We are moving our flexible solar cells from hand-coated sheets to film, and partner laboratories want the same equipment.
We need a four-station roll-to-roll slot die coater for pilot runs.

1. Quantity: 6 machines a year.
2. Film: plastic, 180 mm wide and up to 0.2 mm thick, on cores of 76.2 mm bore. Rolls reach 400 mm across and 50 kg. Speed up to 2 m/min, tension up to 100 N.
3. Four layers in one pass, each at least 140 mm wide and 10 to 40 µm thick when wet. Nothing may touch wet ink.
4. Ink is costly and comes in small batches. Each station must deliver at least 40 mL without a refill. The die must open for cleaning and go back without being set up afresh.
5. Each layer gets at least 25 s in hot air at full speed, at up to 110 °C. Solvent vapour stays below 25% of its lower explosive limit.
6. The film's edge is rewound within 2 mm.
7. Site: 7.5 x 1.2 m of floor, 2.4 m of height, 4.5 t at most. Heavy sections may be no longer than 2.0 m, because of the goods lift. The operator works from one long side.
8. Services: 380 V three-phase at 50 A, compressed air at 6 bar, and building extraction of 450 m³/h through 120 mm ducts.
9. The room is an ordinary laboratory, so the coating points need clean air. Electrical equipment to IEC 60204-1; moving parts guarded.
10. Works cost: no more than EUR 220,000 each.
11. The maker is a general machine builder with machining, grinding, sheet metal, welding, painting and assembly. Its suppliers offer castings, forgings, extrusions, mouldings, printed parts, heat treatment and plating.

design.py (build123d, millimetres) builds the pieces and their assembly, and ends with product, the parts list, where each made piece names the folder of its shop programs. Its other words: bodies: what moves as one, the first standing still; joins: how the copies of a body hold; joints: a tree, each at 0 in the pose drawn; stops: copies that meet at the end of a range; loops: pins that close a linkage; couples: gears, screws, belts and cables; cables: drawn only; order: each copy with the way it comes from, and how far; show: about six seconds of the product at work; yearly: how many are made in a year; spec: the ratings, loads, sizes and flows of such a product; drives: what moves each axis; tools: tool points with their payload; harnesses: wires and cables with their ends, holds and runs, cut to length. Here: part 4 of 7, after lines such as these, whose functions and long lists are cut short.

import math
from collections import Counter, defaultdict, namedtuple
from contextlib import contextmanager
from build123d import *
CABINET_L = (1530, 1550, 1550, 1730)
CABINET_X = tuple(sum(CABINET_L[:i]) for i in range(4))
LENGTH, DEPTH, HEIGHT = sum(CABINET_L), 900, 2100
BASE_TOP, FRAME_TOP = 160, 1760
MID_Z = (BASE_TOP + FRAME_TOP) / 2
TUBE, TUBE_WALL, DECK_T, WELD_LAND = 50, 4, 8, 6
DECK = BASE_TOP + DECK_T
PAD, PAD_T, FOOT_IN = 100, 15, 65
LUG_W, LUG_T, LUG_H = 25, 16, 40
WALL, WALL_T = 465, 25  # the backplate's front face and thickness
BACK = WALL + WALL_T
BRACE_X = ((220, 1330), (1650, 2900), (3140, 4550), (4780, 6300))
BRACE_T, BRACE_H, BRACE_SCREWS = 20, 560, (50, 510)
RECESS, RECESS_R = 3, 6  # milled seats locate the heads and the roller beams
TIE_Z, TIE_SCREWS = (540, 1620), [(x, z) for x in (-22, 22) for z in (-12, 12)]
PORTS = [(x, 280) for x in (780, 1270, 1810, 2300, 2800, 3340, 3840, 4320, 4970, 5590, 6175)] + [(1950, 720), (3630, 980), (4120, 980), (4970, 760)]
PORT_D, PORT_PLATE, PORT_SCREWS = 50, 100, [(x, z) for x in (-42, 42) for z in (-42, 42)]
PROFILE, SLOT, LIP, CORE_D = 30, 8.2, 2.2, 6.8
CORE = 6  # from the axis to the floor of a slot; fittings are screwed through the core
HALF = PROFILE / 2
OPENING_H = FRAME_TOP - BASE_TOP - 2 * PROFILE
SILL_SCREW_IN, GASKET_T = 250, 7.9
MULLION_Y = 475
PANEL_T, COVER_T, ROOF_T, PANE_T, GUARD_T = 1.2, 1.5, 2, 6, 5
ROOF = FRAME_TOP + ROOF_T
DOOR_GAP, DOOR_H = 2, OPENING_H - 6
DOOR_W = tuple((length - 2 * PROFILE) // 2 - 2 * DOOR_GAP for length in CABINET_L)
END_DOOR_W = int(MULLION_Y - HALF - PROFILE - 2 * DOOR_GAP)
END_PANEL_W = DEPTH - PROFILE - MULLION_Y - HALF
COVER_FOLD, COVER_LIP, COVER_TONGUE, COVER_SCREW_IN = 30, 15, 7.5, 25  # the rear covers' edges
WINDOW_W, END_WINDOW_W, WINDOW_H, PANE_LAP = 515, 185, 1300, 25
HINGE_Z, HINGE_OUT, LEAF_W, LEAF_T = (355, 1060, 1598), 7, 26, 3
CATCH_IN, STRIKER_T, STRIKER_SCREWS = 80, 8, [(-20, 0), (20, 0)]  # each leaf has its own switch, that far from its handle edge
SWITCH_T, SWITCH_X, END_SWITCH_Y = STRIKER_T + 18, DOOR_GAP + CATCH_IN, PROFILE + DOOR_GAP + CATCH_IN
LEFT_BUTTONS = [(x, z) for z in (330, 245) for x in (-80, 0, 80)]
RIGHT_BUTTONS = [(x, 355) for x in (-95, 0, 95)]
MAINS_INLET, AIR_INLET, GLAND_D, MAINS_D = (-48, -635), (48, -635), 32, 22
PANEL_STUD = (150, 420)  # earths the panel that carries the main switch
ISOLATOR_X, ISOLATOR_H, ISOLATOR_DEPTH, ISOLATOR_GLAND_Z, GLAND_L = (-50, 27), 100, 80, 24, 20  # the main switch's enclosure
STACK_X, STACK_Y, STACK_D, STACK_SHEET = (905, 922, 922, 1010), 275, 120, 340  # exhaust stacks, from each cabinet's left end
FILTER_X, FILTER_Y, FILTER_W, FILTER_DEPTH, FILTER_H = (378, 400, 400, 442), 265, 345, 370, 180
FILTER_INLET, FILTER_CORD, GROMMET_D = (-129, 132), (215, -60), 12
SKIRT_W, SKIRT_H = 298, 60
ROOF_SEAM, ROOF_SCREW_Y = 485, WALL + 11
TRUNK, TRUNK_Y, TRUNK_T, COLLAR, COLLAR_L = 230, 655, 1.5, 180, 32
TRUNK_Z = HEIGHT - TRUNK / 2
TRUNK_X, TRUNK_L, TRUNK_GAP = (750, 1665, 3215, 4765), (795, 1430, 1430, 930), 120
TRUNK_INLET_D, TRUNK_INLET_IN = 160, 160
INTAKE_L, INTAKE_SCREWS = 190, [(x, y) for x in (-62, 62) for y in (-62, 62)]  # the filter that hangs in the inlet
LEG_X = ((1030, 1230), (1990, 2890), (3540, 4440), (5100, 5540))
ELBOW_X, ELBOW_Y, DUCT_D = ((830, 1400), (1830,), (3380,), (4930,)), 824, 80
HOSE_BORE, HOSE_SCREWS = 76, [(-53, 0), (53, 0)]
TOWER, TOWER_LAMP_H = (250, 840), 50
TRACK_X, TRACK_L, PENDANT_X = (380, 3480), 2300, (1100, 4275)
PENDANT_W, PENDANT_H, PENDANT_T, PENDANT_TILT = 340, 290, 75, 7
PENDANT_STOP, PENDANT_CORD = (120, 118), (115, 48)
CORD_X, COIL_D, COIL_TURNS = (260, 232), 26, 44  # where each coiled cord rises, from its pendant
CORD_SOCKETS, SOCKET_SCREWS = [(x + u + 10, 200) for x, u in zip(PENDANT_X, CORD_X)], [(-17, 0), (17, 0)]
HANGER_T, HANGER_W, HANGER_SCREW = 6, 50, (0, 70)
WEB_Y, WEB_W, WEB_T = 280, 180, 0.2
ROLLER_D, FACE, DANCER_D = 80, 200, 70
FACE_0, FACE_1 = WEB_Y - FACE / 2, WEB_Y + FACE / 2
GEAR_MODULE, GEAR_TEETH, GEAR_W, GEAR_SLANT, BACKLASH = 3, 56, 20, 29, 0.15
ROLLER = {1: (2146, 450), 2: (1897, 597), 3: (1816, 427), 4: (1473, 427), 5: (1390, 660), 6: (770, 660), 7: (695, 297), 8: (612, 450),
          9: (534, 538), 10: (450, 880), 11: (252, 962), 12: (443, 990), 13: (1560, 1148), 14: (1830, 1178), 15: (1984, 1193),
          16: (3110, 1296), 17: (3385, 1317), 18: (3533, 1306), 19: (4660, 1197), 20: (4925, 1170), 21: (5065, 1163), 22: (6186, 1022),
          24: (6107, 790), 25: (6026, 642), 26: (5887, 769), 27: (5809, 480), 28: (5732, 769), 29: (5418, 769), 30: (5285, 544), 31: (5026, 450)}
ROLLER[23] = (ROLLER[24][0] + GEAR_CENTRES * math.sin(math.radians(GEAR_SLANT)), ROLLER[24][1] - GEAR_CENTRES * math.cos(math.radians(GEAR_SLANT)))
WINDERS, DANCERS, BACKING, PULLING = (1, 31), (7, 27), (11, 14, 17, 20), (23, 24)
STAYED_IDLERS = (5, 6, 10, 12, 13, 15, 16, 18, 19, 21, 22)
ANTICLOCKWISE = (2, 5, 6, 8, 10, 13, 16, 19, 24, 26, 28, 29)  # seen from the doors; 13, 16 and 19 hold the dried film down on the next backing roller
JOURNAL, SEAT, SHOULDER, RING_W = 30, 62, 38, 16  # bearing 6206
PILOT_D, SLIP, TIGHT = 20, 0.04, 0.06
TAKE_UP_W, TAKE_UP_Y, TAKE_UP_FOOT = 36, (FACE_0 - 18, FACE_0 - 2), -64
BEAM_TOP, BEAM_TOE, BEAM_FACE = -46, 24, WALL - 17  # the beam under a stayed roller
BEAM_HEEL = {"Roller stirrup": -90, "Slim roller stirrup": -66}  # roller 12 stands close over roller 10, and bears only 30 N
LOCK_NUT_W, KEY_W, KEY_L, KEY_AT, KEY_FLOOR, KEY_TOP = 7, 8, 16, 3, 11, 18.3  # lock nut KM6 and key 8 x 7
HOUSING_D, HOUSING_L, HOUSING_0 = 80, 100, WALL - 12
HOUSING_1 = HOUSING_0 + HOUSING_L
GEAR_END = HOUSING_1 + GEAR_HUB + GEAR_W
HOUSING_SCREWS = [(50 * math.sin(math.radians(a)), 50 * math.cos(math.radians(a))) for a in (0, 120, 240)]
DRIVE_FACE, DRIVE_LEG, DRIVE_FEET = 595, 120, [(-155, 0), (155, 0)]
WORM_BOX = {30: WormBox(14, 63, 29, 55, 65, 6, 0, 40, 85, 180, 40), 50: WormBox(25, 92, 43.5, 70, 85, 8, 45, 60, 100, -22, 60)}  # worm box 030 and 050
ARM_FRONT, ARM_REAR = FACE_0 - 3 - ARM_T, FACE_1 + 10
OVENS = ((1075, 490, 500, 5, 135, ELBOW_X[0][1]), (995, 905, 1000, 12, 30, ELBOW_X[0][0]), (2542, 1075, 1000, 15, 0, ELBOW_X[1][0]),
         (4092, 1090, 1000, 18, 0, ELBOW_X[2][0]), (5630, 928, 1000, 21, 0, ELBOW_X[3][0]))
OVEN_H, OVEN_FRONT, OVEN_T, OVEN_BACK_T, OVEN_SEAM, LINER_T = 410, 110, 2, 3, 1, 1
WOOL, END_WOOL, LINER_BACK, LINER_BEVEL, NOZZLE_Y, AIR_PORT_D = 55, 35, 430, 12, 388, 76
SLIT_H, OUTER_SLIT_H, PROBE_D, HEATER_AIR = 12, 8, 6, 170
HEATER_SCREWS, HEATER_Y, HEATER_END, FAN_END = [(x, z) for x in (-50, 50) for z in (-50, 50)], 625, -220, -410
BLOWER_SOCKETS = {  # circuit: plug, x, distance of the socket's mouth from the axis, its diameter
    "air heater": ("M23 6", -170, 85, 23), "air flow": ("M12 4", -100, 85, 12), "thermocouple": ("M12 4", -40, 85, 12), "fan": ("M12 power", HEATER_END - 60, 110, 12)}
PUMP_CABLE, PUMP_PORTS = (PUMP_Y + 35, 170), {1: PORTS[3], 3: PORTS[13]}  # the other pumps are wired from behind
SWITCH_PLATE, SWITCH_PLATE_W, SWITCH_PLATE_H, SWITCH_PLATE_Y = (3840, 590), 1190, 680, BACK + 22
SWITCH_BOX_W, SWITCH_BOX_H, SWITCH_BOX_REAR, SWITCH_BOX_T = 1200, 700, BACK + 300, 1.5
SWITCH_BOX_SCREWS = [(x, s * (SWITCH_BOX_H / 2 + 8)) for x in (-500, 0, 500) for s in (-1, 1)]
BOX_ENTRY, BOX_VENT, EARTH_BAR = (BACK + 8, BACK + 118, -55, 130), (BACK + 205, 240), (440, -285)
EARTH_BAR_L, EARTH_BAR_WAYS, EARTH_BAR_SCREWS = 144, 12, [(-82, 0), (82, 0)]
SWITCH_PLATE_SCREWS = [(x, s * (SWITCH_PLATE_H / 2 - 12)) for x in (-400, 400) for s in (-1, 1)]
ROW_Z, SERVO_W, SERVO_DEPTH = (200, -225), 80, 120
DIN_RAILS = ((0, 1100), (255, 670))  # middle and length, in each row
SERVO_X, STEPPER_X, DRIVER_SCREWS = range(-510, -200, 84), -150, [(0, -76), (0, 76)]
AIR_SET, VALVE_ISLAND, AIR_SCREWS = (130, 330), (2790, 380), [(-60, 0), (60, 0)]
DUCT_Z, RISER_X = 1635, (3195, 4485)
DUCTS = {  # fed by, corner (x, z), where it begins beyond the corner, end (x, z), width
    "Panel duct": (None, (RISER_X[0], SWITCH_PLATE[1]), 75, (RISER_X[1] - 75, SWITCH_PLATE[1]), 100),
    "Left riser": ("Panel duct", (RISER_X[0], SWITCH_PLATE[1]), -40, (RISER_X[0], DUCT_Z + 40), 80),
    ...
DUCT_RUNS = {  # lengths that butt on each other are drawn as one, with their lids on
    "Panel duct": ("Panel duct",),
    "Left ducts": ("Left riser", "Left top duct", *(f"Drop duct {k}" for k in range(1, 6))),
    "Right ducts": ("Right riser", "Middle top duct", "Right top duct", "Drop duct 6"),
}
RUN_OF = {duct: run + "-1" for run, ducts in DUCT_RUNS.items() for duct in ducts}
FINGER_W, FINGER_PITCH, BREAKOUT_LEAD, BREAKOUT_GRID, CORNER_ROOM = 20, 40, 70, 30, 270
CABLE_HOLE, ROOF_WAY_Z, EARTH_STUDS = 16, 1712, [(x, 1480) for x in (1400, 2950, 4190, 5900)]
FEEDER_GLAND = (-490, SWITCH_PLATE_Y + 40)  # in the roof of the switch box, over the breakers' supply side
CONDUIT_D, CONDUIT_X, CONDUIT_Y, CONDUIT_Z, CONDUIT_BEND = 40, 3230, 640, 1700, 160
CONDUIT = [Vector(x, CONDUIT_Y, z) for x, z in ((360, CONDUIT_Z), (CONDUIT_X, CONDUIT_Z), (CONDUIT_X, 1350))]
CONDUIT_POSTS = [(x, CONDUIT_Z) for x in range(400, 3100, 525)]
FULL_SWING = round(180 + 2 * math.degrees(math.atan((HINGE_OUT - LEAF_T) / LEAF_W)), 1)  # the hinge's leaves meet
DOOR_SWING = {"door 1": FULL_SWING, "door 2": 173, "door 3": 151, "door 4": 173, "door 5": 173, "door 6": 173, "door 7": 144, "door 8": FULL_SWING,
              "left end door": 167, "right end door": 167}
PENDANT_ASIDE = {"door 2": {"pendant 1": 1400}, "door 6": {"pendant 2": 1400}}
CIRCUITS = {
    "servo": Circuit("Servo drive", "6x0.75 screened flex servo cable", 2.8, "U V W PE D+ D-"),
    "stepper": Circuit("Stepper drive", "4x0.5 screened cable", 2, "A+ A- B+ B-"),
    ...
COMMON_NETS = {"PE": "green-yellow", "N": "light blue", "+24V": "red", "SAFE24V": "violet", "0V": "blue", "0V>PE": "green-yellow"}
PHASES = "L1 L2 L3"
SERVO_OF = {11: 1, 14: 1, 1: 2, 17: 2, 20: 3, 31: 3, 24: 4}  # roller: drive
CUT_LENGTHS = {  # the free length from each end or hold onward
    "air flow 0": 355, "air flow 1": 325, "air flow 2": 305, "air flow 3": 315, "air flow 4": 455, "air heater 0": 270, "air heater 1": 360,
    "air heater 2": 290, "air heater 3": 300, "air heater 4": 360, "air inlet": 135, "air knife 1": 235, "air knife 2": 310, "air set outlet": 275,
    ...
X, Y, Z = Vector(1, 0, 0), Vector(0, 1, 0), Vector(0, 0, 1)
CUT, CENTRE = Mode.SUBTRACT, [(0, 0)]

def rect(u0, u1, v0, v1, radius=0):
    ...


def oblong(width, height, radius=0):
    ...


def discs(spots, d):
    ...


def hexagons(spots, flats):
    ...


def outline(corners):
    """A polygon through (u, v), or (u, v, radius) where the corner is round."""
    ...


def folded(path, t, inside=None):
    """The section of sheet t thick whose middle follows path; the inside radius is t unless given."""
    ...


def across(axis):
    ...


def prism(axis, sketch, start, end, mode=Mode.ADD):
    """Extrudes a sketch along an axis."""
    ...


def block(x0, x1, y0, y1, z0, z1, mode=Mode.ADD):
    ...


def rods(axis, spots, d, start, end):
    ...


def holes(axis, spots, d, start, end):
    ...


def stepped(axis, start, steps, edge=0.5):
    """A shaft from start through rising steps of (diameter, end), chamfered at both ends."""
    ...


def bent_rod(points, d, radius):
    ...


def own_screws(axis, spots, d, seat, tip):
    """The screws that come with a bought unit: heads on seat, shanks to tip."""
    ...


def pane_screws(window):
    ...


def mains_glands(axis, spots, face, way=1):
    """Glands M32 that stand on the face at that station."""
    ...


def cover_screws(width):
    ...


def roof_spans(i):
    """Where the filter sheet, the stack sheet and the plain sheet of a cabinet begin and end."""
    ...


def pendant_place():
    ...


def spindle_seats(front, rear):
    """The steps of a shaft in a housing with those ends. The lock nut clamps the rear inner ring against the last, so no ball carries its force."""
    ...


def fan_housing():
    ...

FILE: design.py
def make_air_heater(up):
    """A fan blows through three finned hairpins, one on each phase; a limiter and a cut-out follow them. up is the side of the sockets.

    A probe reaches into the chamber with the control thermocouple at its tip; without suction there, the controller stops the heaters and the pumps.
    """
    side, duct, stations, legs = 75, 52, (-170, -130, -90), (-22, 22)
    rear, tip = HEATER_Y + side, HEATER_Y - duct + 8
    with BuildPart() as heater:
        prism(X, rect(HEATER_Y - side, rear, -side, side, 8), HEATER_END, side)
        rods(Y, CENTRE, AIR_PORT_D, LINER_BACK - 6, HEATER_Y)
        prism(Y, oblong(125, 125, 10), BACK, BACK + 6)
        holes(Y, CENTRE, AIR_PORT_D - 4, LINER_BACK - 6, HEATER_Y)
        holes(X, [(HEATER_Y, 0)], DUCT_D, HEATER_END, 0)
        block(HEATER_END + 20, duct, HEATER_Y - duct, HEATER_Y + duct, -duct, duct, CUT)
        for x in stations:
            bent_rod([(x, rear - 5, legs[0]), (x, tip, legs[0]), (x, tip, legs[1]), (x, rear - 5, legs[1])], 8.5, 16)
        with Locations([(x, y, z) for x in stations for z in legs for y in range(tip + 22, HEATER_Y + duct - 6, 8)]):
            Box(30, 1, 36)
        for x, d in ((-60, 8), (-44, 4)):
            rods(Y, [(x, 0)], d, HEATER_Y, rear)
        stepped(Y, NOZZLE_Y - 6, [(PROBE_D, rear), (50, rear + 30)])
        prism(Y, rect(-195, -30, -50, 50, 8), rear, rear + 35)  # terminal box
        own_screws(Y, [(x, z) for x in (-185, -40) for z in (-40, 40)], 4, rear + 35, rear)
        own_screws(Y, HEATER_SCREWS, 8, BACK + 6, BACK - 14)
        fan_housing()
        for _, x, reach, d in BLOWER_SOCKETS.values():
            rods(Z, [(x, HEATER_Y)], d, up * (reach - 12), up * reach)
    return heater.part


def make_impeller():
    disc = HEATER_END - 92
    with BuildPart() as impeller:
        rods(X, [(HEATER_Y, 0)], 160, disc - 2, disc)
        rods(X, [(HEATER_Y, 0)], 10, disc, HEATER_END - 60)
        with BuildSketch(Plane.YZ.offset(disc - 2)):
            with Locations((HEATER_Y, 0)), PolarLocations(56, 7):
                Rectangle(44, 2, rotation=35)
        extrude(amount=-45)
    return impeller.part


def hose_top(k):
    """Under the roof, below the trunk's elbow."""
    x, z, *_, elbow = OVENS[k]
    return Vector(elbow - x, ELBOW_Y, FRAME_TOP - z - OVEN_H / 2)


def make_air_hose(k):
    """Drawn from its flange; the cuff at the other end is stretched over the fan's inlet."""
    turn, cuff, flange = Rot(0, OVENS[k][4], 0), 25, 4
    start, mouth = ((turn * Pos(FAN_END + reach, HEATER_Y, 0)).position - hose_top(k) for reach in (cuff, -5))
    with BuildPart() as hose:
        with BuildLine():
            Line(start, mouth)
            Spline(mouth, -cuff * Z, tangents=(mouth - start, Z), tangent_scalars=(1.25, 1.25))
            Line(-cuff * Z, -flange * Z)
        with BuildSketch(Plane(start, z_dir=mouth - start)):
            Circle(DUCT_D / 2 + 3)
            Circle(HOSE_BORE / 2, mode=CUT)
        sweep()
        prism(Z, oblong(124, 90, 20) - discs(CENTRE, DUCT_D), -flange, 0)
        own_screws(Z, HOSE_SCREWS, 4, -flange, ROOF_T)
    return hose.part


# ---------------------------------------------------------------- switchgear and air
def make_switch_plate():
    t, top = 2, SWITCH_PLATE_H / 2
    foot, face = BACK + SWITCH_BOX_T + t / 2, SWITCH_PLATE_Y - t / 2
    spots = [(x + u, z) for (x, length), z in zip(DIN_RAILS, ROW_Z) for u, _ in din_screws(length)]
    spots += [(RISER_X[0] - SWITCH_PLATE[0] + u, v) for u, v in duct_screws("Panel duct")]
    spots += [(x, ROW_Z[1] + z) for x in (*SERVO_X, STEPPER_X) for _, z in DRIVER_SCREWS]
    spots += [(EARTH_BAR[0] + u, EARTH_BAR[1]) for u, _ in EARTH_BAR_SCREWS]
    with BuildPart() as plate:
        prism(X, folded([(foot, top), (foot, top - 26), (face, top - 26), (face, 26 - top), (foot, 26 - top), (foot, -top)], t), -SWITCH_PLATE_W / 2, SWITCH_PLATE_W / 2)
        holes(Y, SWITCH_PLATE_SCREWS, 6.6, BACK, foot + t)
        holes(Y, spots, 4, SWITCH_PLATE_Y - t, SWITCH_PLATE_Y)
    return plate.part


def make_switch_box():
    """A fan draws filtered air across it."""
    t, side, (y, z) = SWITCH_BOX_T, SWITCH_BOX_W / 2, BOX_VENT
    with BuildPart() as box:
        prism(Y, oblong(SWITCH_BOX_W, SWITCH_BOX_H, 3), BACK, SWITCH_BOX_REAR)
        prism(Y, oblong(SWITCH_BOX_W + 32, SWITCH_BOX_H + 32, 3), SWITCH_BOX_REAR - 6, SWITCH_BOX_REAR)
        prism(Y, oblong(SWITCH_BOX_W - 2 * t, SWITCH_BOX_H - 2 * t), BACK + t, SWITCH_BOX_REAR, CUT)
        prism(X, rect(*BOX_ENTRY, 20), -side, side, CUT)
        for s, out in ((-1, 20), (1, 45)):  # inlet filter low on the left, fan high on the right
            prism(X, rect(y - 74, y + 74, s * z - 74, s * z + 74, 6), s * (side - 3), s * (side + out))
            with Locations(*[(s * (side + out), y, s * z + v) for v in range(-56, 57, 16)]):
                Box(12, 124, 8, mode=CUT)
        mains_glands(Z, [FEEDER_GLAND], SWITCH_BOX_H / 2)
        holes(Z, [FEEDER_GLAND], MAINS_D, 0, SWITCH_BOX_H)
        holes(Y, SWITCH_PLATE_SCREWS, 6.6, BACK, BACK + t)
        holes(Y, SWITCH_BOX_SCREWS, 6, SWITCH_BOX_REAR - 6, SWITCH_BOX_REAR)
    return box.part


def make_switch_box_lid():
    face = SWITCH_BOX_REAR + SWITCH_BOX_T
    with BuildPart() as lid:
        prism(Y, oblong(SWITCH_BOX_W + 38, SWITCH_BOX_H + 38, 5), face - 15, face)
        prism(Y, oblong(SWITCH_BOX_W + 35, SWITCH_BOX_H + 35, 3.5), face - 15, SWITCH_BOX_REAR, CUT)
        own_screws(Y, SWITCH_BOX_SCREWS, 6, face, SWITCH_BOX_REAR - 8)
    return lid.part


def make_earth_bar():
    with BuildPart() as bar:
        prism(Y, oblong(EARTH_BAR_L + 36, 16, 2), 0, 4)
        prism(Y, oblong(EARTH_BAR_L, 16), 4, 20)
        with BuildSketch(Plane.XY.offset(8)):  # a clamping screw for each way
            with Locations((0, 13)), GridLocations(EARTH_BAR_L / EARTH_BAR_WAYS, 0, EARTH_BAR_WAYS, 1):
                Circle(4)
        extrude(amount=4)
        own_screws(Y, EARTH_BAR_SCREWS, 4, 4, -6)
    return bar.part


def din_screws(length):
    return [(s * (length / 2 - 10), 0) for s in (-1, 0, 1)]


def make_din_rail(length):
    half = [(0, 13.5), (6.5, 13.5), (6.5, 17.5), (7.5, 17.5), (7.5, 12.5), (1, 12.5)]
    with BuildPart() as rail:
        prism(X, outline(half + [(u, -v) for u, v in half[::-1]]), -length / 2, length / 2)
        own_screws(Y, din_screws(length), 4, 1, -6)
    return rail.part


def make_rail_device(width, height, depth, modules):
    """Snaps over the flanges of a DIN rail; each module has its terminal screws and a window for a lever, lamp or label."""
    half, shoulder, pitch = [(4, 18), (6.5, 16.9), (6.5, 17.55), (7.5, 17.55)], depth - 15, width / modules
    with BuildPart() as device:
        block(-width / 2, width / 2, 4, shoulder, -height / 2, height / 2)
        with BuildSketch(Plane.XZ.offset(-shoulder)):
            with GridLocations(pitch, 0, modules, 1):
                Rectangle(pitch - 0.6, 36)
        extrude(amount=shoulder - depth)
        with BuildSketch(Plane.XZ.offset(-depth)):
            with GridLocations(pitch, 0, modules, 1):
                Rectangle(pitch / 2, 16)
        extrude(amount=3, mode=CUT)
        with BuildSketch(Plane.XZ.offset(-shoulder)):
            with GridLocations(pitch, height - 11, modules, 2):
                Rectangle(0.6 * pitch, 6)
        extrude(amount=5, mode=CUT)
        prism(X, outline(half + [(u, -v) for u, v in half[::-1]]), -width, width, CUT)
    return device.part


def duct_span(name):
    """Where a duct begins and ends, from its corner."""
    _, corner, start, end, _ = DUCTS[name]
    return start, round(math.dist(corner, end))


def duct_depth(name):
    return DUCTS[name][4] / 2 + 40


def duct_place(name):
    """The duct runs along x from its corner; its lid faces y."""
    parent, (x, z), _, end, _ = DUCTS[name]
    return Pos(x, BACK if parent else SWITCH_PLATE_Y, z) * Rot(0, -math.degrees(math.atan2(end[1] - z, end[0] - x)), 0)


def duct_screws(name):
    start, end = duct_span(name)
    return [(u, 0) for u in (start + 15, (start + end) // 2, end - 15)]


def duct_length(name):
    """Closed slots; the webs between them are broken out where cables leave, and the lid is notched at each tie."""
    (start, end), side, depth = duct_span(name), DUCTS[name][4] / 2, duct_depth(name)
    with BuildPart(mode=Mode.PRIVATE) as duct:
        prism(X, rect(0, depth, -side, side) - rect(2, depth - 2, 2 - side, side - 2) - rect(8, depth - 5, -side, side), start, end)
        for s in (-1, 1):
            fingers = [u for u in range(start + FINGER_W // 2, end - FINGER_W // 2, FINGER_PITCH)
                       if not any(way == s and low < u < high for way, low, high in line.duct_exits[name])]
            with Locations(*[(u, 0, s * (side - 1)) for u in fingers + [start + FINGER_W // 2] * (not fingers)]):
                Box(FINGER_W, depth, 2, align=(Align.CENTER, Align.MIN, Align.CENTER))
            block(start, end, depth - 1, depth, s * (side - 3), s * (side - 2), CUT)  # seam of the lid
        for station, s in line.duct_ties[name]:
            block(station - 90, station - 5, depth - 2, depth, s * (side - 2), -s * side / 4, CUT)
        own_screws(Y, duct_screws(name), 4, 2, -6)
    return duct.part


def make_ducts(run):
    lengths = [duct_length(name).moved(duct_place(name)) for name in DUCT_RUNS[run]]
    with BuildPart() as ducts:
        add(lengths)
    return ducts.part


def make_conduit():
    """Keeps the feeder apart from all other wiring; its spacer clamps stand it off the backplate, over the top duct."""
    start, _, end = CONDUIT
    with BuildPart() as conduit:
        with BuildLine():
            FilletPolyline(*CONDUIT, radius=CONDUIT_BEND)
        with BuildSketch(Plane(start, z_dir=X)):
            Circle(CONDUIT_D / 2)
            Circle(CONDUIT_D / 2 - 1.5, mode=CUT)
        sweep()
        for axis, spot, face in ((X, (start.Y, start.Z), start.X), (Z, (end.X, end.Y), end.Z)):
            prism(axis, hexagons([spot], CONDUIT_D + 4) - discs([spot], MAINS_D), face - GLAND_L, face)
        for x, z in CONDUIT_POSTS:
            prism(X, discs([(CONDUIT_Y, z)], CONDUIT_D + 6) - discs([(CONDUIT_Y, z)], CONDUIT_D - 1), x - 10, x + 10)
        prism(Y, hexagons(CONDUIT_POSTS, 13), BACK, CONDUIT_Y - CONDUIT_D / 2 - 1)
        rods(Y, CONDUIT_POSTS, 8, BACK - 14, BACK)
    return conduit.part


def make_earth_stud(spots, depth):
    """A link joins a pair of studs, so that each wire has its own."""
    with BuildPart() as stud:
        rods(Y, spots, 6, -depth, 24)
        prism(Y, hexagons(spots, 13), 0, 10)
        if len(spots) > 1:
            block(spots[0][0], spots[-1][0], 0, 3, -6, 6)
    return stud.part


def make_earth_screw():
    with BuildPart() as screw:
        stepped(Z, -45, [(5, 0), (12, 1.5)])
        prism(Z, hexagons(CENTRE, 8), 1.5, 5)
    return screw.part


def driver_screws(modules):
    return [(x, z) for x in modules for _, z in DRIVER_SCREWS]


def make_driver(width, depth, modules):
    """The modules stand at these x on one back plate, and share a supply through the bus between them."""
    with BuildPart() as drive:
        prism(Y, rect(modules[0] - width / 2, modules[-1] + width / 2, -82, 82, 3), 0, 3)
        block(modules[0] - 10, modules[-1] + 10, depth - 40, depth - 10, 30, 60)
        for x in modules:
            prism(Y, rect(x - width / 2, x + width / 2, -70, 70, 3), 3, depth)
            with Locations((x, 20, 0)), GridLocations(8, 0, width // 8 - 1, 1):  # heat sink
                Box(5, 28, 140, mode=CUT)
            prism(Y, rect(x - 22, x + 22, -45, -27, 2), depth - 2, depth, CUT)  # display
            rods(Y, [(x + u, -12) for u in (-18, -6, 6, 18)], 7, depth, depth + 1.5)
        own_screws(Y, driver_screws(modules), 4, 3, -6)
    return drive.part


def make_air_set():
    with BuildPart() as unit:
        prism(Y, oblong(145, 40, 3), 0, 4)
        block(-50, 50, 4, 62, -25, 25)
        rods(Z, [(-24, 36)], 40, -115, -25)
        rods(Z, [(24, 36)], 36, 25, 80)
        rods(Y, [(24, 0)], 40, 62, 78)  # gauge
        block(4, 46, 10, 62, -85, -25)  # solenoid dump valve
        own_screws(Y, AIR_SCREWS, 6, 4, -12)
    return unit.part


def make_valve_island():
    with BuildPart() as island:
        prism(Y, oblong(145, 170, 3), 0, 22)
        for z in range(-66, 67, 22):
            block(-48, 48, 22, 70, z - 10, z + 10)
        own_screws(Y, AIR_SCREWS, 6, 22, -12)
    return island.part


# ---------------------------------------------------------------- how it goes together
class Layout:
    """Collects each copy's place, body and step of assembly, with the joins, joints and backplate holes that belong to it."""

    def __init__(self):
        self.places, self.bodies = defaultdict(list), defaultdict(list, frame=[])
        self.order, self.joins, self.joints, self.stops, self.loops, self.couples, self.drives = [], [], [], [], [], [], []
        self.wall_holes, self.wall_seats, self.screw_sizes, self.cables, self.duct_exits = [], [], {}, [], defaultdict(list)
        self.duct_ties = defaultdict(list)
        self.origin, self.body, self.groups = Location(), "frame", 0

    def point(self, *at):
        return [round(v, 4) for v in (self.origin * Pos(*at)).position]

    def way(self, direction):
        return [round(v, 6) for v in (self.origin * Pos(direction)).position - self.origin.position]

    @contextmanager
    def at(self, place):
        """Places and ways inside are counted from this place."""
        outer, self.origin = self.origin, self.origin * place
        yield
        self.origin = outer

    @contextmanager
    def moving(self, body):
        outer, self.body = self.body, body
        yield
        self.body = outer

    @contextmanager
    def aside(self, name, way=None, travel=40, **how):
        """What is put inside is built on the bench, and then comes in as one."""
        outer, self.order = self.order, []
        yield
        self.groups += 1
        name = f"{name} ({self.groups})"
        outer.append({"group": name, "steps": self.order})
        self.order = outer
        self.step(["@" + name], way, travel, **how)

    def copy(self, piece, place=Location(), body=None):
        self.places[piece].append(self.origin * place)
        name = f"{piece}-{len(self.places[piece])}"
        self.bodies[body or self.body].append(name)
        return name

    def step(self, copies, way=None, travel=40, **how):
        moves = {"from": self.way(way), "travel": travel} if way is not None and self.order else {}
        self.order.append({"put": copies, **moves, **how})
        return copies

    def put(self, piece, place=Location(), way=None, travel=40, body=None, **how):
        return self.step([self.copy(piece, place, body)], way, travel, **how)[0]

    def put_all(self, piece, places, way, travel=40):
        return self.step([self.copy(piece, place) for place in places], way, travel)

    def put_unit(self, parts, place, way, travel=40):
        """The parts of one bought unit, {piece: body}."""
        return self.step([self.copy(piece, place, body) for piece, body in parts.items()], way, travel)

    def screws(self, kind, d, length, way, spots, seat, onward=()):
        """Screws whose heads look along way and bear at the station seat; onward are further moves of their way out."""
        axis = Vector(*map(abs, way))
        name = f"{kind} screw M{d}x{length}"
        self.screw_sizes[name] = f"{'ISO4762' if kind == 'Cap' else 'ISO7380'} M{d}x{length}"
        screws = [self.copy(name, facing(across(axis).from_local_coords(spot) + axis * seat, way)) for spot in spots]
        return self.step(screws, path=[self.way(way * (length + 2)), *onward]) if onward else self.step(screws, way, length + 2)

    def join(self, how, first, *others):
        self.joins += [[other, first, how] for other in others]

    def drill(self, spots, d, start=WALL, end=BACK):
        for u, v in spots:
            x, _, z = self.point(u, 0, v)
            self.wall_holes.append((x, z, d, start, end))

    def recess(self, u0, u1, v0, v1):
        x, _, z = self.point(0, 0, 0)
        self.wall_seats.append((x + u0, x + u1, z + v0, z + v1))

    def joint(self, name, kind, at, axis, on="frame", **more):
        self.joints.append({"name": name, "type": kind, "on": on, "moves": name, "at": self.point(*at), "axis": self.way(axis), **more})

    def stop(self, joint, at, *between):
        self.stops.append({"joint": joint, "at": at, "between": list(between)})

    def quarter_turn(self, name, at, axis, unit, on="frame"):
        """The lever of a bought unit, which has friction and stops of its own."""
        self.joint(name, "hinge", at, axis, on, range=[0, 90], holds_by=unit)
        for angle in (0, 90):
            self.stop(name, angle, *unit)

    def drive(self, joint, by, rated, peak, speed, **more):
        self.drives.append({"joint": joint, "by": list(by), "rated": rated, "peak": peak, "speed": speed, "brake": False, **more})


def facing(at, way):
    return Plane(at, z_dir=way).location


line = Layout()


class Harness:
    """Places and ways are counted as the line counts them at that moment."""

    def __init__(self, name):
        self.parts = {"name": name, "ends": {}, "holds": {}, "runs": [], "wires": [], "cables": []}
        self.pins = Counter()
        harnesses.append(self.parts)

    def end(self, name, copy, by, at, out, row=None, **more):
        self.parts["ends"][name] = {"on": copy, "by": by, "at": line.point(*at), "out": line.way(out), **({} if row is None else {"row": line.way(row)}), **more}
        return name

    def hold(self, name, at, along, **how):
        self.parts["holds"][name] = {**how, "at": line.point(*at), "along": line.way(along)}
        return name

    def run(self, *stops, cover=None):
        """Through ends, holds and points; gives the run, which may be led on."""
        via = []
        for stop in stops[:-1]:
            via += [stop, CUT_LENGTHS.get(stop, 0)] if isinstance(stop, str) else [line.point(*stop)]
        via.append(stops[-1])
        self.parts["runs"].append({"via": via, "cover": cover} if cover else via)
        return via

    def pin(self, end):
        self.pins[end] += 1
        return str(self.pins[end])

    def cores(self, start, end, names, amps, label):
        pins = [(core, self.pin(end)) for core in names.split()]
        return [[core if core in COMMON_NETS else f"{label} {core}", self.pin(start), pin, COMMON_NETS.get(core, "black"), amps * (core not in ("PE", "D+", "D-"))]
                for core, pin in pins if core != "-"]

    def cable(self, start, end, kind, amps, cores, label=None, **more):
        self.parts["cables"].append({"kind": kind, "from": start, "to": end, "cores": self.cores(start, end, cores, amps, label or end), **more})

    def wires(self, start, end, size, amps, names):
        for net, first, second, colour, load in self.cores(start, end, names, amps, f"{start} to {end}"):
            self.parts["wires"].append([net, f"{start}.{first}", f"{end}.{second}", f"{size} mm2 600 V {colour}", load])

    def hose(self, start, end, material, d, bore):
        self.parts["cables"].append({"kind": f"{material} hose {d}x{bore}", "d": d, "from": start, "to": end})


def nearest_duct(point, among=DUCTS):
    """The duct, the station along it and the side of it."""
    def foot(duct):
        local, (start, end) = (duct_place(duct).inverse() * Pos(*point)).position, duct_span(duct)
        station = min(max(local.X, CORNER_ROOM + BREAKOUT_LEAD if DUCTS[duct][0] else start), end - DUCTS[duct][4])
        return math.hypot(local.X - station, local.Z), duct, station, 1 if local.Z > 0 else -1

    return min(map(foot, among))[1:]


class DuctedHarness(Harness):
    """Each branch joins the nearest duct, and the ducts lead to the switch plate."""

    def __init__(self, name):
        super().__init__(name)
        self.branches = []

    def branch(self, *stops, cover=None):
        """Leads an end along these stops to the nearest duct."""
        run = self.run(*stops, None, cover=cover)
        run.pop()
        self.branches.append((run, run[-1] if isinstance(run[-1], list) else self.parts["ends"][stops[0]]["at"]))

    def tie(self, name, near, d):
        """What moves is tied to the rim of the nearest duct before it enters."""
        duct, station, side = nearest_duct(line.point(*near))
        with line.at(line.origin.inverse() * duct_place(duct)):
            self.hold(name, (station - 20, duct_depth(duct) + d / 2, side * (DUCTS[duct][4] / 2 - 1)), X, tie=RUN_OF[duct])
            line.duct_ties[duct].append((station, side))
            self.branch(name, (station - 90, 0.8 * duct_depth(duct), side * 5))
        return name

    def feed(self, end, *circuits, unit=""):
        for name in circuits:
            source, cable, amps, cores = CIRCUITS[name]
            self.cable(f"{source} {unit}".strip(), end, cable, amps, cores, f"{end} {name}")
        return end

    def air(self, end, d=6, bore=4, hoses=1):
        for _ in range(hoses):
            self.hose("valve outlets", end, "PU", d, bore)
        return end

    def gather(self):
        """Finds the breakout of each branch and of each duct that another feeds."""
        def breakout(duct, station, way):
            station = BREAKOUT_GRID * round(station / BREAKOUT_GRID)
            breakouts[duct][station].append(way)
            return station

        breakouts = defaultdict(lambda: defaultdict(list))
        for run, point in self.branches:
            duct, station, side = nearest_duct(point)
            lead = BREAKOUT_LEAD if DUCTS[duct][0] else 0
            local, wall = (duct_place(duct).inverse() * Pos(*point)).position, DUCTS[duct][4] / 2
            if local.Y > duct_depth(duct) and abs(local.Z) > wall:  # under the lid, through the side
                run.append(line.point(*(duct_place(duct) * Pos(station, 0.6 * duct_depth(duct), side * (wall + 20))).position))
            line.duct_exits[duct].append((side, breakout(duct, station - lead, run) - FINGER_PITCH, station + FINGER_PITCH + lead))
        for name, (duct, (x, z), _, (u, v), width) in DUCTS.items():
            if duct:
                station, side = (duct_place(duct).inverse() * Pos(x, 0, z)).position.X, nearest_duct((u, 0, v), [duct])[2]
                line.duct_exits[duct].append((side, breakout(duct, max(station - BREAKOUT_LEAD - 10, min(breakouts[duct])), name) - FINGER_PITCH, station + width))
                line.duct_exits[name] += [(side, -width, BREAKOUT_LEAD + FINGER_PITCH) for side in (-1, 1)]
        return breakouts

    def lay(self, breakouts, duct, entry=()):
        """The bundle in a duct, from breakout to breakout; entry is its way from the duct before."""
        def lane(name, station):
            return (duct_place(name) * Pos(station, duct_depth(name) / 2, 0)).position

        stations, along, via = sorted(breakouts[duct]), lane(duct, 1) - lane(duct, 0), list(entry)
        for station in stations:
            leaving = breakouts[duct][station]
            alone = station == stations[-1] and len(leaving) == 1
            if not (alone and isinstance(leaving[0], str)):
                hold = self.hold(f"{duct} at {station}", lane(duct, station), along)
                if alone:
                    self.parts["runs"].append({"via": [*via[-2:], hold], "in": RUN_OF[duct], "cover": "ties"})
                else:
                    via += [hold, 0]
            for way in leaving:
                if isinstance(way, str):
                    self.lay(breakouts, way, [hold, 0, line.point(*lane(way, 0))])
                else:
                    way.append(hold)
        self.parts["runs"].append({"via": via[:-1], "in": RUN_OF[duct]})


def through_wall(x, z, d=CABLE_HOLE):
    """Drills the backplate for a cable, and gives the cable's way through it."""
    line.drill([(x, z)], d)
    return (x, WALL - 10, z), (x, BACK + 40, z)


harnesses = []
field, mains, feeder, bond, air_main = DuctedHarness("Field wiring"), Harness("Mains cable"), Harness("Feeder"), Harness("Panel bond"), Harness("Air main")


def fit_base(i):
    length, beam_z = CABINET_L[i], BASE_TOP - TUBE / 2
    corners = [Pos(x, y) * Rot(0, 0, 90 * k) for k, (x, y) in enumerate(((0, 0), (length, 0), (length, DEPTH), (0, DEPTH)))]
    with line.at(Pos(CABINET_X[i], 0, 0)):
        with line.aside("base", X, 100):
            front = line.put(f"Base beam {length}", Pos(length / 2, TUBE / 2, beam_z))
            cross = line.put("Base cross beam", Pos(length / 2, DEPTH / 2, beam_z), Y)
            ends = line.put_all("Base end beam", [Pos(x, DEPTH / 2, beam_z) * Rot(0, 0, a) for x, a in ((TUBE / 2, -90), (length - TUBE / 2, 90))], Z, 60)
            rear = line.put(f"Base beam {length}", Pos(length / 2, DEPTH - TUBE / 2, beam_z) * Rot(0, 0, 180), Y, 60)
            pads = line.put_all("Foot pad", [corner * Pos(0, 0, BASE_TOP - TUBE) for corner in corners], -Z)
            deck = line.put(f"Deck {length}", Pos(length / 2, DEPTH / 2, BASE_TOP), Z)
            line.join("weld", front, cross, deck, *ends, *pads[:2])
            line.join("weld", rear, cross, deck, *ends, *pads[2:])
            line.join("weld", deck, *line.put_all("Brace", [Pos(x - CABINET_X[i], BACK, DECK) for x in BRACE_X[i]], Z))
            if i > 0:
                line.join("weld", front, line.put("Tapped coupling lug", Pos(0, 0, beam_z), -Y))
            if i < 3:
                line.join("weld", front, line.put("Coupling lug", Pos(length - LUG_W, 0, beam_z), -Y))
            line.put_all("Levelling foot", [corner * Pos(FOOT_IN, FOOT_IN) for corner in corners], -Z, 60)
            line.put(f"Backplate {i + 1}", way=-Y)
            spots = [(x - CABINET_X[i], DECK + z) for x in BRACE_X[i] for z in BRACE_SCREWS]
            line.screws("Cap", 10, 35, -Y, spots, WALL + 11)
            line.drill(spots, 11)
            line.drill(spots, 18, WALL, WALL + 11)
            fit_frame(i)
        if i > 0:
            line.screws("Cap", 8, 45, -X, [(-LUG_T / 2, beam_z)], -LUG_W)
            for z in TIE_Z:
                fit_on_wall("Tie plate", Pos(0, WALL, z), TIE_SCREWS, 8)


def fit_on_wall(piece, place, spots, d, way=-Y):
    """A bought unit that its own screws hold to the backplate."""
    with line.at(place):
        line.drill(spots, d, *((WALL, WALL + 20) if way == -Y else (BACK - 20, BACK)))
        return line.put(piece, way=way, travel=45 if way == -Y else 25)


def fit_ports():
    line.drill(PORTS, PORT_D)
    for x, z in PORTS:
        fit_on_wall("Pierced entry plate" if (x, z) in PUMP_PORTS.values() else "Cable entry plate", Pos(x, WALL, z), PORT_SCREWS, 4)


def fit_rail(piece, length, place, way=None, travel=40):
    """A rail with a screw in each end, whose head will lie in the slot of a post."""
    rail = line.put(piece, place, way, travel)
    with line.at(place):
        for s in (-1, 1):
            line.screws("Button", 8, 16, X * s, CENTRE, s * (length / 2 + LIP))
    return rail


def fit_door(name, width, window, side):
    """About the middle of its face; side is that of the hinges. Gives its striker."""
    swing, after = DOOR_SWING[name], PENDANT_ASIDE.get(name)
    stile_x, rail_z, hinge_x = width / 2 - HALF, DOOR_H / 2 - HALF, side * (width + DOOR_GAP) / 2
    with line.aside(name, -Y, 60), line.moving(name):
        line.put(f"Door panel {width}")
        line.put("Pane" if window == WINDOW_W else "End pane", Pos(0, 1 + PANEL_T, 0), Y)
        line.screws("Button", 5, 8, -Y, pane_screws(window), 1)
        line.put(f"Door gasket {width}", way=Y)
        for s in (-1, 1):
            fit_rail(f"Door rail {width}", width - 2 * PROFILE, Pos(0, HALF, s * rail_z) * Rot(0, 0, 90 - 90 * side), Z * s)
        for piece, s in (("Hinge stile", side), ("Handle stile", -side)):
            line.put(piece, Pos(s * stile_x, HALF, 0), Z, DOOR_H + 10)
        line.put("Door handle", Pos(-side * stile_x, 0, 0), -Y)
        striker = line.put("Door striker", Pos(side * (CATCH_IN - width / 2), PROFILE, rail_z), Y)
        for z in HINGE_Z:
            place = Pos(hinge_x, 0, z - MID_Z) * Rot(0, 90 + 90 * side, 0)
            leaves = line.put_unit({"Door hinge fixed leaf": "frame", "Door hinge moving leaf": name}, place, -Y)
    if swing == FULL_SWING:
        line.stop(name, swing, *leaves)
    line.joint(name, "hinge", (hinge_x, -HINGE_OUT, 0), Z * side, range=[0, swing], **({"after": after} if after else {}))
    return striker


def fit_device(piece, place, sheet, collar="Stop button shroud"):
    """A device that is held in a sheet by the nut or contact block behind it."""
    nut = {"Main switch": "Main switch body", "Mains gland": "Gland nut", "Air inlet": "Bulkhead nut"}.get(piece, "Contact block")
    with line.at(place):
        if piece == "Stop button":
            line.put(collar, way=-Y)
        if piece == "Main switch":
            body = line.put(nut, Pos(0, sheet, 0), Y, 22)
            line.put(piece, way=-Y)
            return body
        line.put(piece, way=-Y)
        return line.put(nut, Pos(0, sheet, 0), Y, 22) if sheet else None


def wire_end_panel(name, device, body):
    """About the device's axis, on the inside of the panel."""
    if device == "Main switch":  # the cables are threaded first, and drawn as far as the glands of its enclosure
        for harness, end, side in ((mains, "switch", -1), (feeder, "switched side", 1)):
            harness.end(end, body, "fitting", (0, ISOLATOR_DEPTH + GLAND_L, side * ISOLATOR_GLAND_Z), Y, fitted_in_place=True)
        bond.run("panel stud", bond.end("earth terminal", body, "lead", (ISOLATOR_X[1], 20, -15), X))
        bond.wires("panel stud", "earth terminal", 10, 0, "PE")
    elif device == "Mains gland":
        mains.parts["ends"]["supply"] = {"by": "open", "at": line.point(0, -40, 0), "out": line.way(Y)}
        mains.run("supply", mains.hold("mains gland", (0, 0, 0), Y, by="Mains gland-1"), (0, 110, 40), (30, 200, 500), (100, 270, 870), "switch")
        mains.cable("supply", "switch", "5x16 cable", 43, PHASES + " N PE", d=MAINS_D)
    elif device == "Air inlet":
        air_main.run(air_main.end("air inlet", "Air inlet-1", "fitting", (0, 20 - PANEL_T, 0), Y), "air set inlet")
        air_main.hose("air inlet", "air set inlet", "PU", 8, 5.5)
    else:
        field.branch(field.feed(field.end(name, body, "ferrule", (0, 40, 0), Y, X, pitch=6), "safety" if device == "Stop button" else "contact"), (0, 110, 0))

def fit_end_wall(side):
    """Blue panel, mullion and narrow door between two cross rails; side is -1 at the left end."""
    name = "left end door" if side < 0 else "right end door"
    spots = LEFT_BUTTONS + [MAINS_INLET, AIR_INLET] if side < 0 else RIGHT_BUTTONS
    devices = ["Push button", "Stop button", "Main switch", *["Push button"] * 3, "Mains gland", "Air inlet"] if side < 0 else ["Push button", "Push button", "Stop button"]
    door_x = side * (PROFILE + DOOR_GAP + END_DOOR_W / 2)
    with line.at(Pos(LENGTH * (side > 0), 0, MID_Z) * Rot(0, 0, 90 * side)):
        with line.aside("end wall", Z, OPENING_H + 3 * PROFILE):
            with line.at(Pos(side * (DEPTH - PROFILE - END_PANEL_W / 2), 0, 0)):
                panel = line.put("Left end panel" if side < 0 else "Right end panel")
                if side < 0:
                    with line.at(Pos(PANEL_STUD[0], 1 + PANEL_T, PANEL_STUD[1])):
                        stud = line.put("Panel earth stud", way=Y)
                        line.join("weld", panel, stud)  # stud weld
                        bond.end("panel stud", stud, "ring M6", (0, 10, 0), -Z, Y)
                line.put("End panel gasket", way=Y)
                for k, (device, (x, z)) in enumerate(zip(devices, spots), 1):
                    body = fit_device(device, Pos(x, 1, z), PANEL_T)
                    with line.at(Pos(x, 1 + PANEL_T, z)):
                        wire_end_panel(f"{name.split()[0]} button {k}", device, body)
            fit_rail("Mullion", OPENING_H, Pos(side * MULLION_Y, HALF, 0) * Rot(0, -90, 0), X * -side)
            for s in (-1, 1):
                fit_rail("Cross rail", DEPTH - 2 * PROFILE, Pos(side * DEPTH / 2, HALF, s * (OPENING_H / 2 + HALF)), X * side, DEPTH)
        with line.at(Pos(door_x, 0, 0)):
            door = fit_door(name, END_DOOR_W, END_WINDOW_W, side)
        switch = line.put("Door switch", Pos(side * END_SWITCH_Y, PROFILE, OPENING_H / 2 + HALF), Y, 25)
        line.stop(name, 0, door, switch)
        field.end(name, switch, "M8 4", (side * (END_SWITCH_Y + 45), PROFILE + SWITCH_T - 9, ROOF_WAY_Z - MID_Z), X * side)
    field.branch(field.feed(name, "safety"), *through_wall(LENGTH * (side > 0) - side * 90, ROOF_WAY_Z))


def fit_frame(i):
    """Posts and long rails are tightened while the cabinet stands alone, and the key reaches through its posts."""
    length, rows = CABINET_L[i], (HALF, DEPTH - HALF)
    for y in rows:
        with line.aside("sill", Z, 40):
            fit_rail(f"Sill rail {length}", length - 2 * PROFILE, Pos(length / 2, y, BASE_TOP + HALF))
    line.screws("Button", 6, 30, Z, [(x, y) for x in (SILL_SCREW_IN, length - SILL_SCREW_IN) for y in rows], BASE_TOP + HALF + CORE + 1.25)
    line.put_all("Corner post", [Pos(x, y, MID_Z) for y in rows for x in (HALF, length - HALF)], Z)
    for piece, y in zip((f"Head rail {i + 1}", f"Rear rail {length}"), rows):
        with line.aside("top rail", Z, 40):
            fit_rail(piece, length - 2 * PROFILE, Pos(length / 2, y, FRAME_TOP - HALF))


def fit_enclosure(i):
    length, top = CABINET_L[i], FRAME_TOP - HALF
    with line.at(Pos(CABINET_X[i] + length / 2, 0, 0)):
        switch = line.put("Twin door switch", Pos(0, PROFILE, top), Y, 25)
        for k, x, round_shroud, hole in ((1, -SWITCH_X, (), -112), (2, SWITCH_X, [(-50, 170, ROOF_WAY_Z)], -75)):
            plug = field.end(f"door {2 * i + k}", switch, "M8 4", (x - 30, PROFILE + SWITCH_T, ROOF_WAY_Z), Y, keyed="label")
            field.branch(field.feed(plug, "safety"), *round_shroud, *through_wall(hole, ROOF_WAY_Z))
    for side, x in ((-1, HALF), (1, length - HALF)):
        if (i, side) in ((0, -1), (3, 1)):
            fit_end_wall(side)
        else:
            with line.aside("cross rail", Z, 40):
                fit_rail("Cross rail", DEPTH - 2 * PROFILE, Pos(CABINET_X[i] + x, DEPTH / 2, top) * Rot(0, 0, 90))


def fit_front_doors(i):
    for k, side in enumerate((-1, 1), 1):
        name = f"door {2 * i + k}"
        with line.at(Pos(CABINET_X[i] + CABINET_L[i] / 2 + side * (DOOR_W[i] / 2 + DOOR_GAP), 0, MID_Z)):
            line.stop(name, 0, fit_door(name, DOOR_W[i], WINDOW_W, side), field.parts["ends"][name]["on"])


def fit_roof(i):
    length, spans = CABINET_L[i], roof_spans(i)
    with line.at(Pos(CABINET_X[i], 0, 0)):
        for piece, (start, end) in zip(("Filter roof {}", "Stack roof", f"Plain roof {i + 1}"), spans):
            line.put(piece.format(end - start), Pos(start, 0, FRAME_TOP), Z)
        line.put(f"Rear roof {length}", Pos(0, 0, FRAME_TOP), Z)
        middles = [(start + end) / 2 for start, end in spans]
        line.screws("Button", 5, 12, Z, [(x, ROOF_SCREW_Y) for x in middles], ROOF)
        line.screws("Button", 5, 25, Z, [(x, HALF) for x in middles] + [(HALF, ELBOW_Y), (length - HALF, ELBOW_Y)], ROOF)
        with line.at(Pos(FILTER_X[i], FILTER_Y, ROOF)):
            unit = line.put("Fan filter unit", way=Z, travel=SKIRT_H + 10)
            plug = line.put("Filter plug", Pos(FILTER_W / 2 + 2, *FILTER_INLET), X)
            line.join("press", unit, plug)  # plugged in
            cord = field.end(f"filter {i + 1}", plug, "screw", (FILTER_W / 2 + 57, *FILTER_INLET), X, Y, pitch=2)
            grommet = field.hold(f"grommet {i + 1}", (*FILTER_CORD, -1), -Z, by=line.put("Grommet", Pos(*FILTER_CORD, 0), Z))
        x, y = FILTER_X[i] + FILTER_CORD[0], FILTER_Y + FILTER_CORD[1]
        field.branch(field.feed(cord, "fan"), (x + 55, y - 45, ROOF + 85), grommet, (x, y + 30, ROOF_WAY_Z - 15), *through_wall(x, ROOF_WAY_Z))
        with line.at(Pos(STACK_X[i], STACK_Y, ROOF)):
            name = f"damper {i + 1}"
            line.quarter_turn(name, (0, 0, 70), Y, line.put_unit({"Damper body": None, "Damper blade": name}, Location(), Z))
        if i == 0:
            pole = line.put("Signal tower", Pos(*TOWER, ROOF), Z)
            field.branch(field.feed(field.end("signal", pole, "M8 4", (*TOWER, ROOF), -Z), "tower"), (TOWER[0], TOWER[1] - 40, DUCT_Z + 30))


def fit_rear_covers(i):
    for side in (-1, 1):
        with line.at(Pos(CABINET_X[i] + CABINET_L[i] / 2 + side * (DOOR_W[i] / 2 + DOOR_GAP), DEPTH, MID_Z) * Rot(0, 0, 180)):
            line.put(f"Rear cover {CABINET_L[i]}", path=[[0, 0, COVER_TONGUE + 2], [0, COVER_FOLD + 20, 0]])
            line.screws("Button", 5, 25, -Y, cover_screws(DOOR_W[i]), -COVER_T)


def fit_trunk(i):
    length = TRUNK_L[i]
    with line.at(Pos(TRUNK_X[i], TRUNK_Y, TRUNK_Z)), line.aside("trunk", X, 30):
        trunk = line.put(f"Trunk {length}")
        line.join("weld", trunk, line.put(f"Trunk lid {length}", way=Z, travel=TRUNK + 10))
        line.join("weld", trunk, *line.put_all("Trunk leg", [Pos(x - TRUNK_X[i], 0, ROOF - TRUNK_Z) for x in LEG_X[i]], -Z))
        if i:
            line.put_unit({"Trunk collars": None, "Trunk sleeve": None}, Pos(-TRUNK_GAP / 2, 0, 0), -X)
        else:
            line.put("Trunk cover", way=-X)
    line.screws("Button", 5, 8, Z, [(x, TRUNK_Y) for x in LEG_X[i]], ROOF + 3)
    line.put_all("Trunk elbow", [Pos(x, TRUNK_Y + TRUNK / 2, TRUNK_Z) for x in ELBOW_X[i]], Y)
    if i == 3:
        line.put("Intake filter", Pos(TRUNK_X[i] + length - TRUNK_INLET_IN, TRUNK_Y, HEIGHT), Z, INTAKE_L + 10)


def fit_pendant(k):
    name, z = f"pendant {k + 1}", FRAME_TOP - HALF
    track = line.copy("Pendant track", Pos(TRACK_X[k], 0, z))
    with line.at(Pos(PENDANT_X[k], 0, z)), line.moving(name):
        runner = line.copy("Pendant runner")
        line.step([track, runner], -Y)
        with line.aside(name, -Y, 60):
            line.put_unit(dict.fromkeys(("Pendant case", "Touch screen")), pendant_place(), None)
            line.put("Pendant hanger", way=Y)
            with line.at(pendant_place()):
                line.screws("Button", 8, 16, Y, [HANGER_SCREW], PENDANT_T + HANGER_T)
                fit_device("Stop button", Pos(PENDANT_STOP[0], 0, PENDANT_STOP[1]), 0)
        line.screws("Button", 8, 16, -Y, CENTRE, -24 - HANGER_T)
        ends = [TRACK_X[k] + 50 - PENDANT_X[k], TRACK_X[k] + TRACK_L - 50 - PENDANT_X[k]]
        line.joint(name, "slide", (0, -8, 0), X, range=ends)
        for end in ends:
            line.stop(name, end, runner, track)
        line.cables.append(coiled_cord(name, CORD_X[k]))


def fit_cord_socket(k):
    name, (x, y) = f"pendant {k + 1}", CORD_SOCKETS[k]
    field.end(name, line.put("Cord socket", Pos(x, y, ROOF), Z), "solder", (x, y, ROOF - 12), -Z, X, pitch=2)
    field.branch(field.feed(name, "fieldbus", "safety"), (x - 30, y + 30, ROOF_WAY_Z - 25), *through_wall(x - 250, ROOF_WAY_Z))


def coiled_cord(pendant, x):
    """It hangs in a loop under the pendant and lies over the edge of the roof."""
    sleeve = (pendant_place() * Pos(*PENDANT_CORD, -PENDANT_H / 2 - 25)).position
    roof = HALF + ROOF_T
    course = Spline(sleeve - 15 * Z, (sleeve.X + 30, -55, -382), (x - 35, -52, -382), (x, -50, -260), (x + 8, -48, -20), (x + 10, -12, roof + 22), (x + 10, 60, roof + 23), (x + 10, 170, roof + 28))
    through = [[pendant, line.point(*sleeve), [0, 0, -1]]]
    steps, side = 4 * COIL_TURNS, Y
    for step in range(1, steps):
        centre, onward = course @ (step / steps), course % (step / steps)
        side = onward.cross(side).normalized()
        through.append([pendant if centre.Z < 0 else "frame", line.point(*(centre + side * COIL_D / 2)), line.way(onward.cross(side) + 0.2 * onward)])
    return {"d": 9, "finish": "black rubber", "through": through + [["frame", line.point(x + 10, 200, roof + 8), [0, 0, -1]]]}


def on_wall(x, z):
    return line.at(Pos(x, 0, z))


def roller_joint(n, on="frame"):
    """Turns forward as the web runs."""
    line.joint(f"roller {n}", "hinge", (0, WEB_Y, 0), -Y if n in ANTICLOCKWISE else Y, on)


def fit_bearing(piece, face, way, body, travel=40):
    """It lies against a shoulder at that station, and comes from the side that the shoulder faces."""
    return line.put(piece, facing((0, face, 0), way), way, travel, body)


def fit_shell(n, piece):
    """The bearings are pressed into the shell, which then slides onto its axle."""
    with line.aside("shell", -Y, FACE + 10), line.moving(f"roller {n}"):
        line.join("press", line.put(piece), *(fit_bearing("Bearing 6206", y, way, line.body) for y, way in ((FACE_0 + RING_W, -Y), (FACE_1 - RING_W, Y))))
    roller_joint(n, line.body)


def fit_idler(n):
    stayed = n in STAYED_IDLERS
    with on_wall(*ROLLER[n]):
        if stayed:
            beam = "Slim roller stirrup" if n == 12 else "Roller stirrup"
            line.recess(-TAKE_UP_W / 2 - SLIP, TAKE_UP_W / 2 + SLIP, BEAM_HEEL[beam] - RECESS_R, BEAM_TOE + RECESS_R)
            line.put(beam, way=-Y)
        with line.aside(f"roller {n}", -Y, 60):
            line.put("Stayed axle" if stayed else "Idler axle")
            fit_shell(n, "Idler shell")
        line.put("Take-up block" if stayed else "Idler cap", way=-Y)
        line.drill(CENTRE, PILOT_D)


def fit_nose_bearing(front, body):
    return fit_bearing("Bearing 6007", spindle_seats(front, front)[0][1], Y, body, 340)


def fit_housing(body):
    """On the bench it is slid over the shaft's front bearing; the rear one is then pressed on by its inner ring. Gives that."""
    line.put("Bearing housing", way=Y, travel=280, body="frame")
    line.drill(CENTRE, HOUSING_D)
    line.drill(HOUSING_SCREWS, 8)
    return fit_bearing("Bearing 6206", HOUSING_1 - RING_W, Y, body, 200)


def fit_gearmotor(size, face, n, shaft, rated):
    """Drives roller n; gives the plug of its cable."""
    joint, motor = f"roller {n}", WORM_BOX[size].motor
    unit = line.put_unit({f"Gearmotor {size:03} case": None, f"Gearmotor {size:03} output": joint}, Pos(0, face, 0), Y, 130)
    line.join("press", shaft, unit[1])  # clamped by the shrink disc
    line.drive(joint, unit, rated, 2 * rated, 300)
    plug = field.end(f"motor {n}", unit[0], "M17 6", (-size, face + size + 10, 1.4 * size + 2.5 * motor), Z)
    return field.feed(plug, "servo", unit=SERVO_OF[n])


def fit_main_drive():
    """The web passes rollers 23 and 24 in an S; a pair of gears turns them together."""
    gears = []
    for n, phase in zip(PULLING, (180 / GEAR_TEETH, 0)):
        name, turn = f"roller {n}", Rot(0, phase - GEAR_SLANT, 0)
        with on_wall(*ROLLER[n]):
            with line.aside(name, -Y, 280):
                roller = line.put("Drive roller" if n == 24 else "Pull roller", turn, body=name)
                bearings = fit_nose_bearing(HOUSING_0, name), fit_housing(name)
            line.screws("Cap", 8, 25, -Y, HOUSING_SCREWS, HOUSING_0)
            roller_joint(n)
            with line.moving(name), line.at(turn):
                line.put("Hub cap", Pos(0, ARM_FRONT + 4, 0), -Y)
                key = line.put("Parallel key", Pos(0, HOUSING_1 + KEY_AT, KEY_FLOOR), Z, 10)
                gears.append(line.put("Roller gear", Pos(0, HOUSING_1, 0), Y, 180))
                line.put("Lock nut", Pos(0, GEAR_END, 0), Y, 160)
                line.join("press", roller, *bearings, key, gears[-1])  # key and gear are only tapped home, and the lock nut holds them
    line.couples.append({"follows": "roller 23", "drive": "roller 24", "ratio": 1, "between": gears})
    with on_wall(*ROLLER[24]):
        line.put("Drive bracket", way=Y, travel=140)
        line.drill(DRIVE_FEET, 10, BACK - 20, BACK)
        line.screws("Cap", 10, 20, Y, DRIVE_FEET, BACK + 6)
        field.branch(fit_gearmotor(50, DRIVE_FACE, 24, roller, 45), (-60, 560, 700))
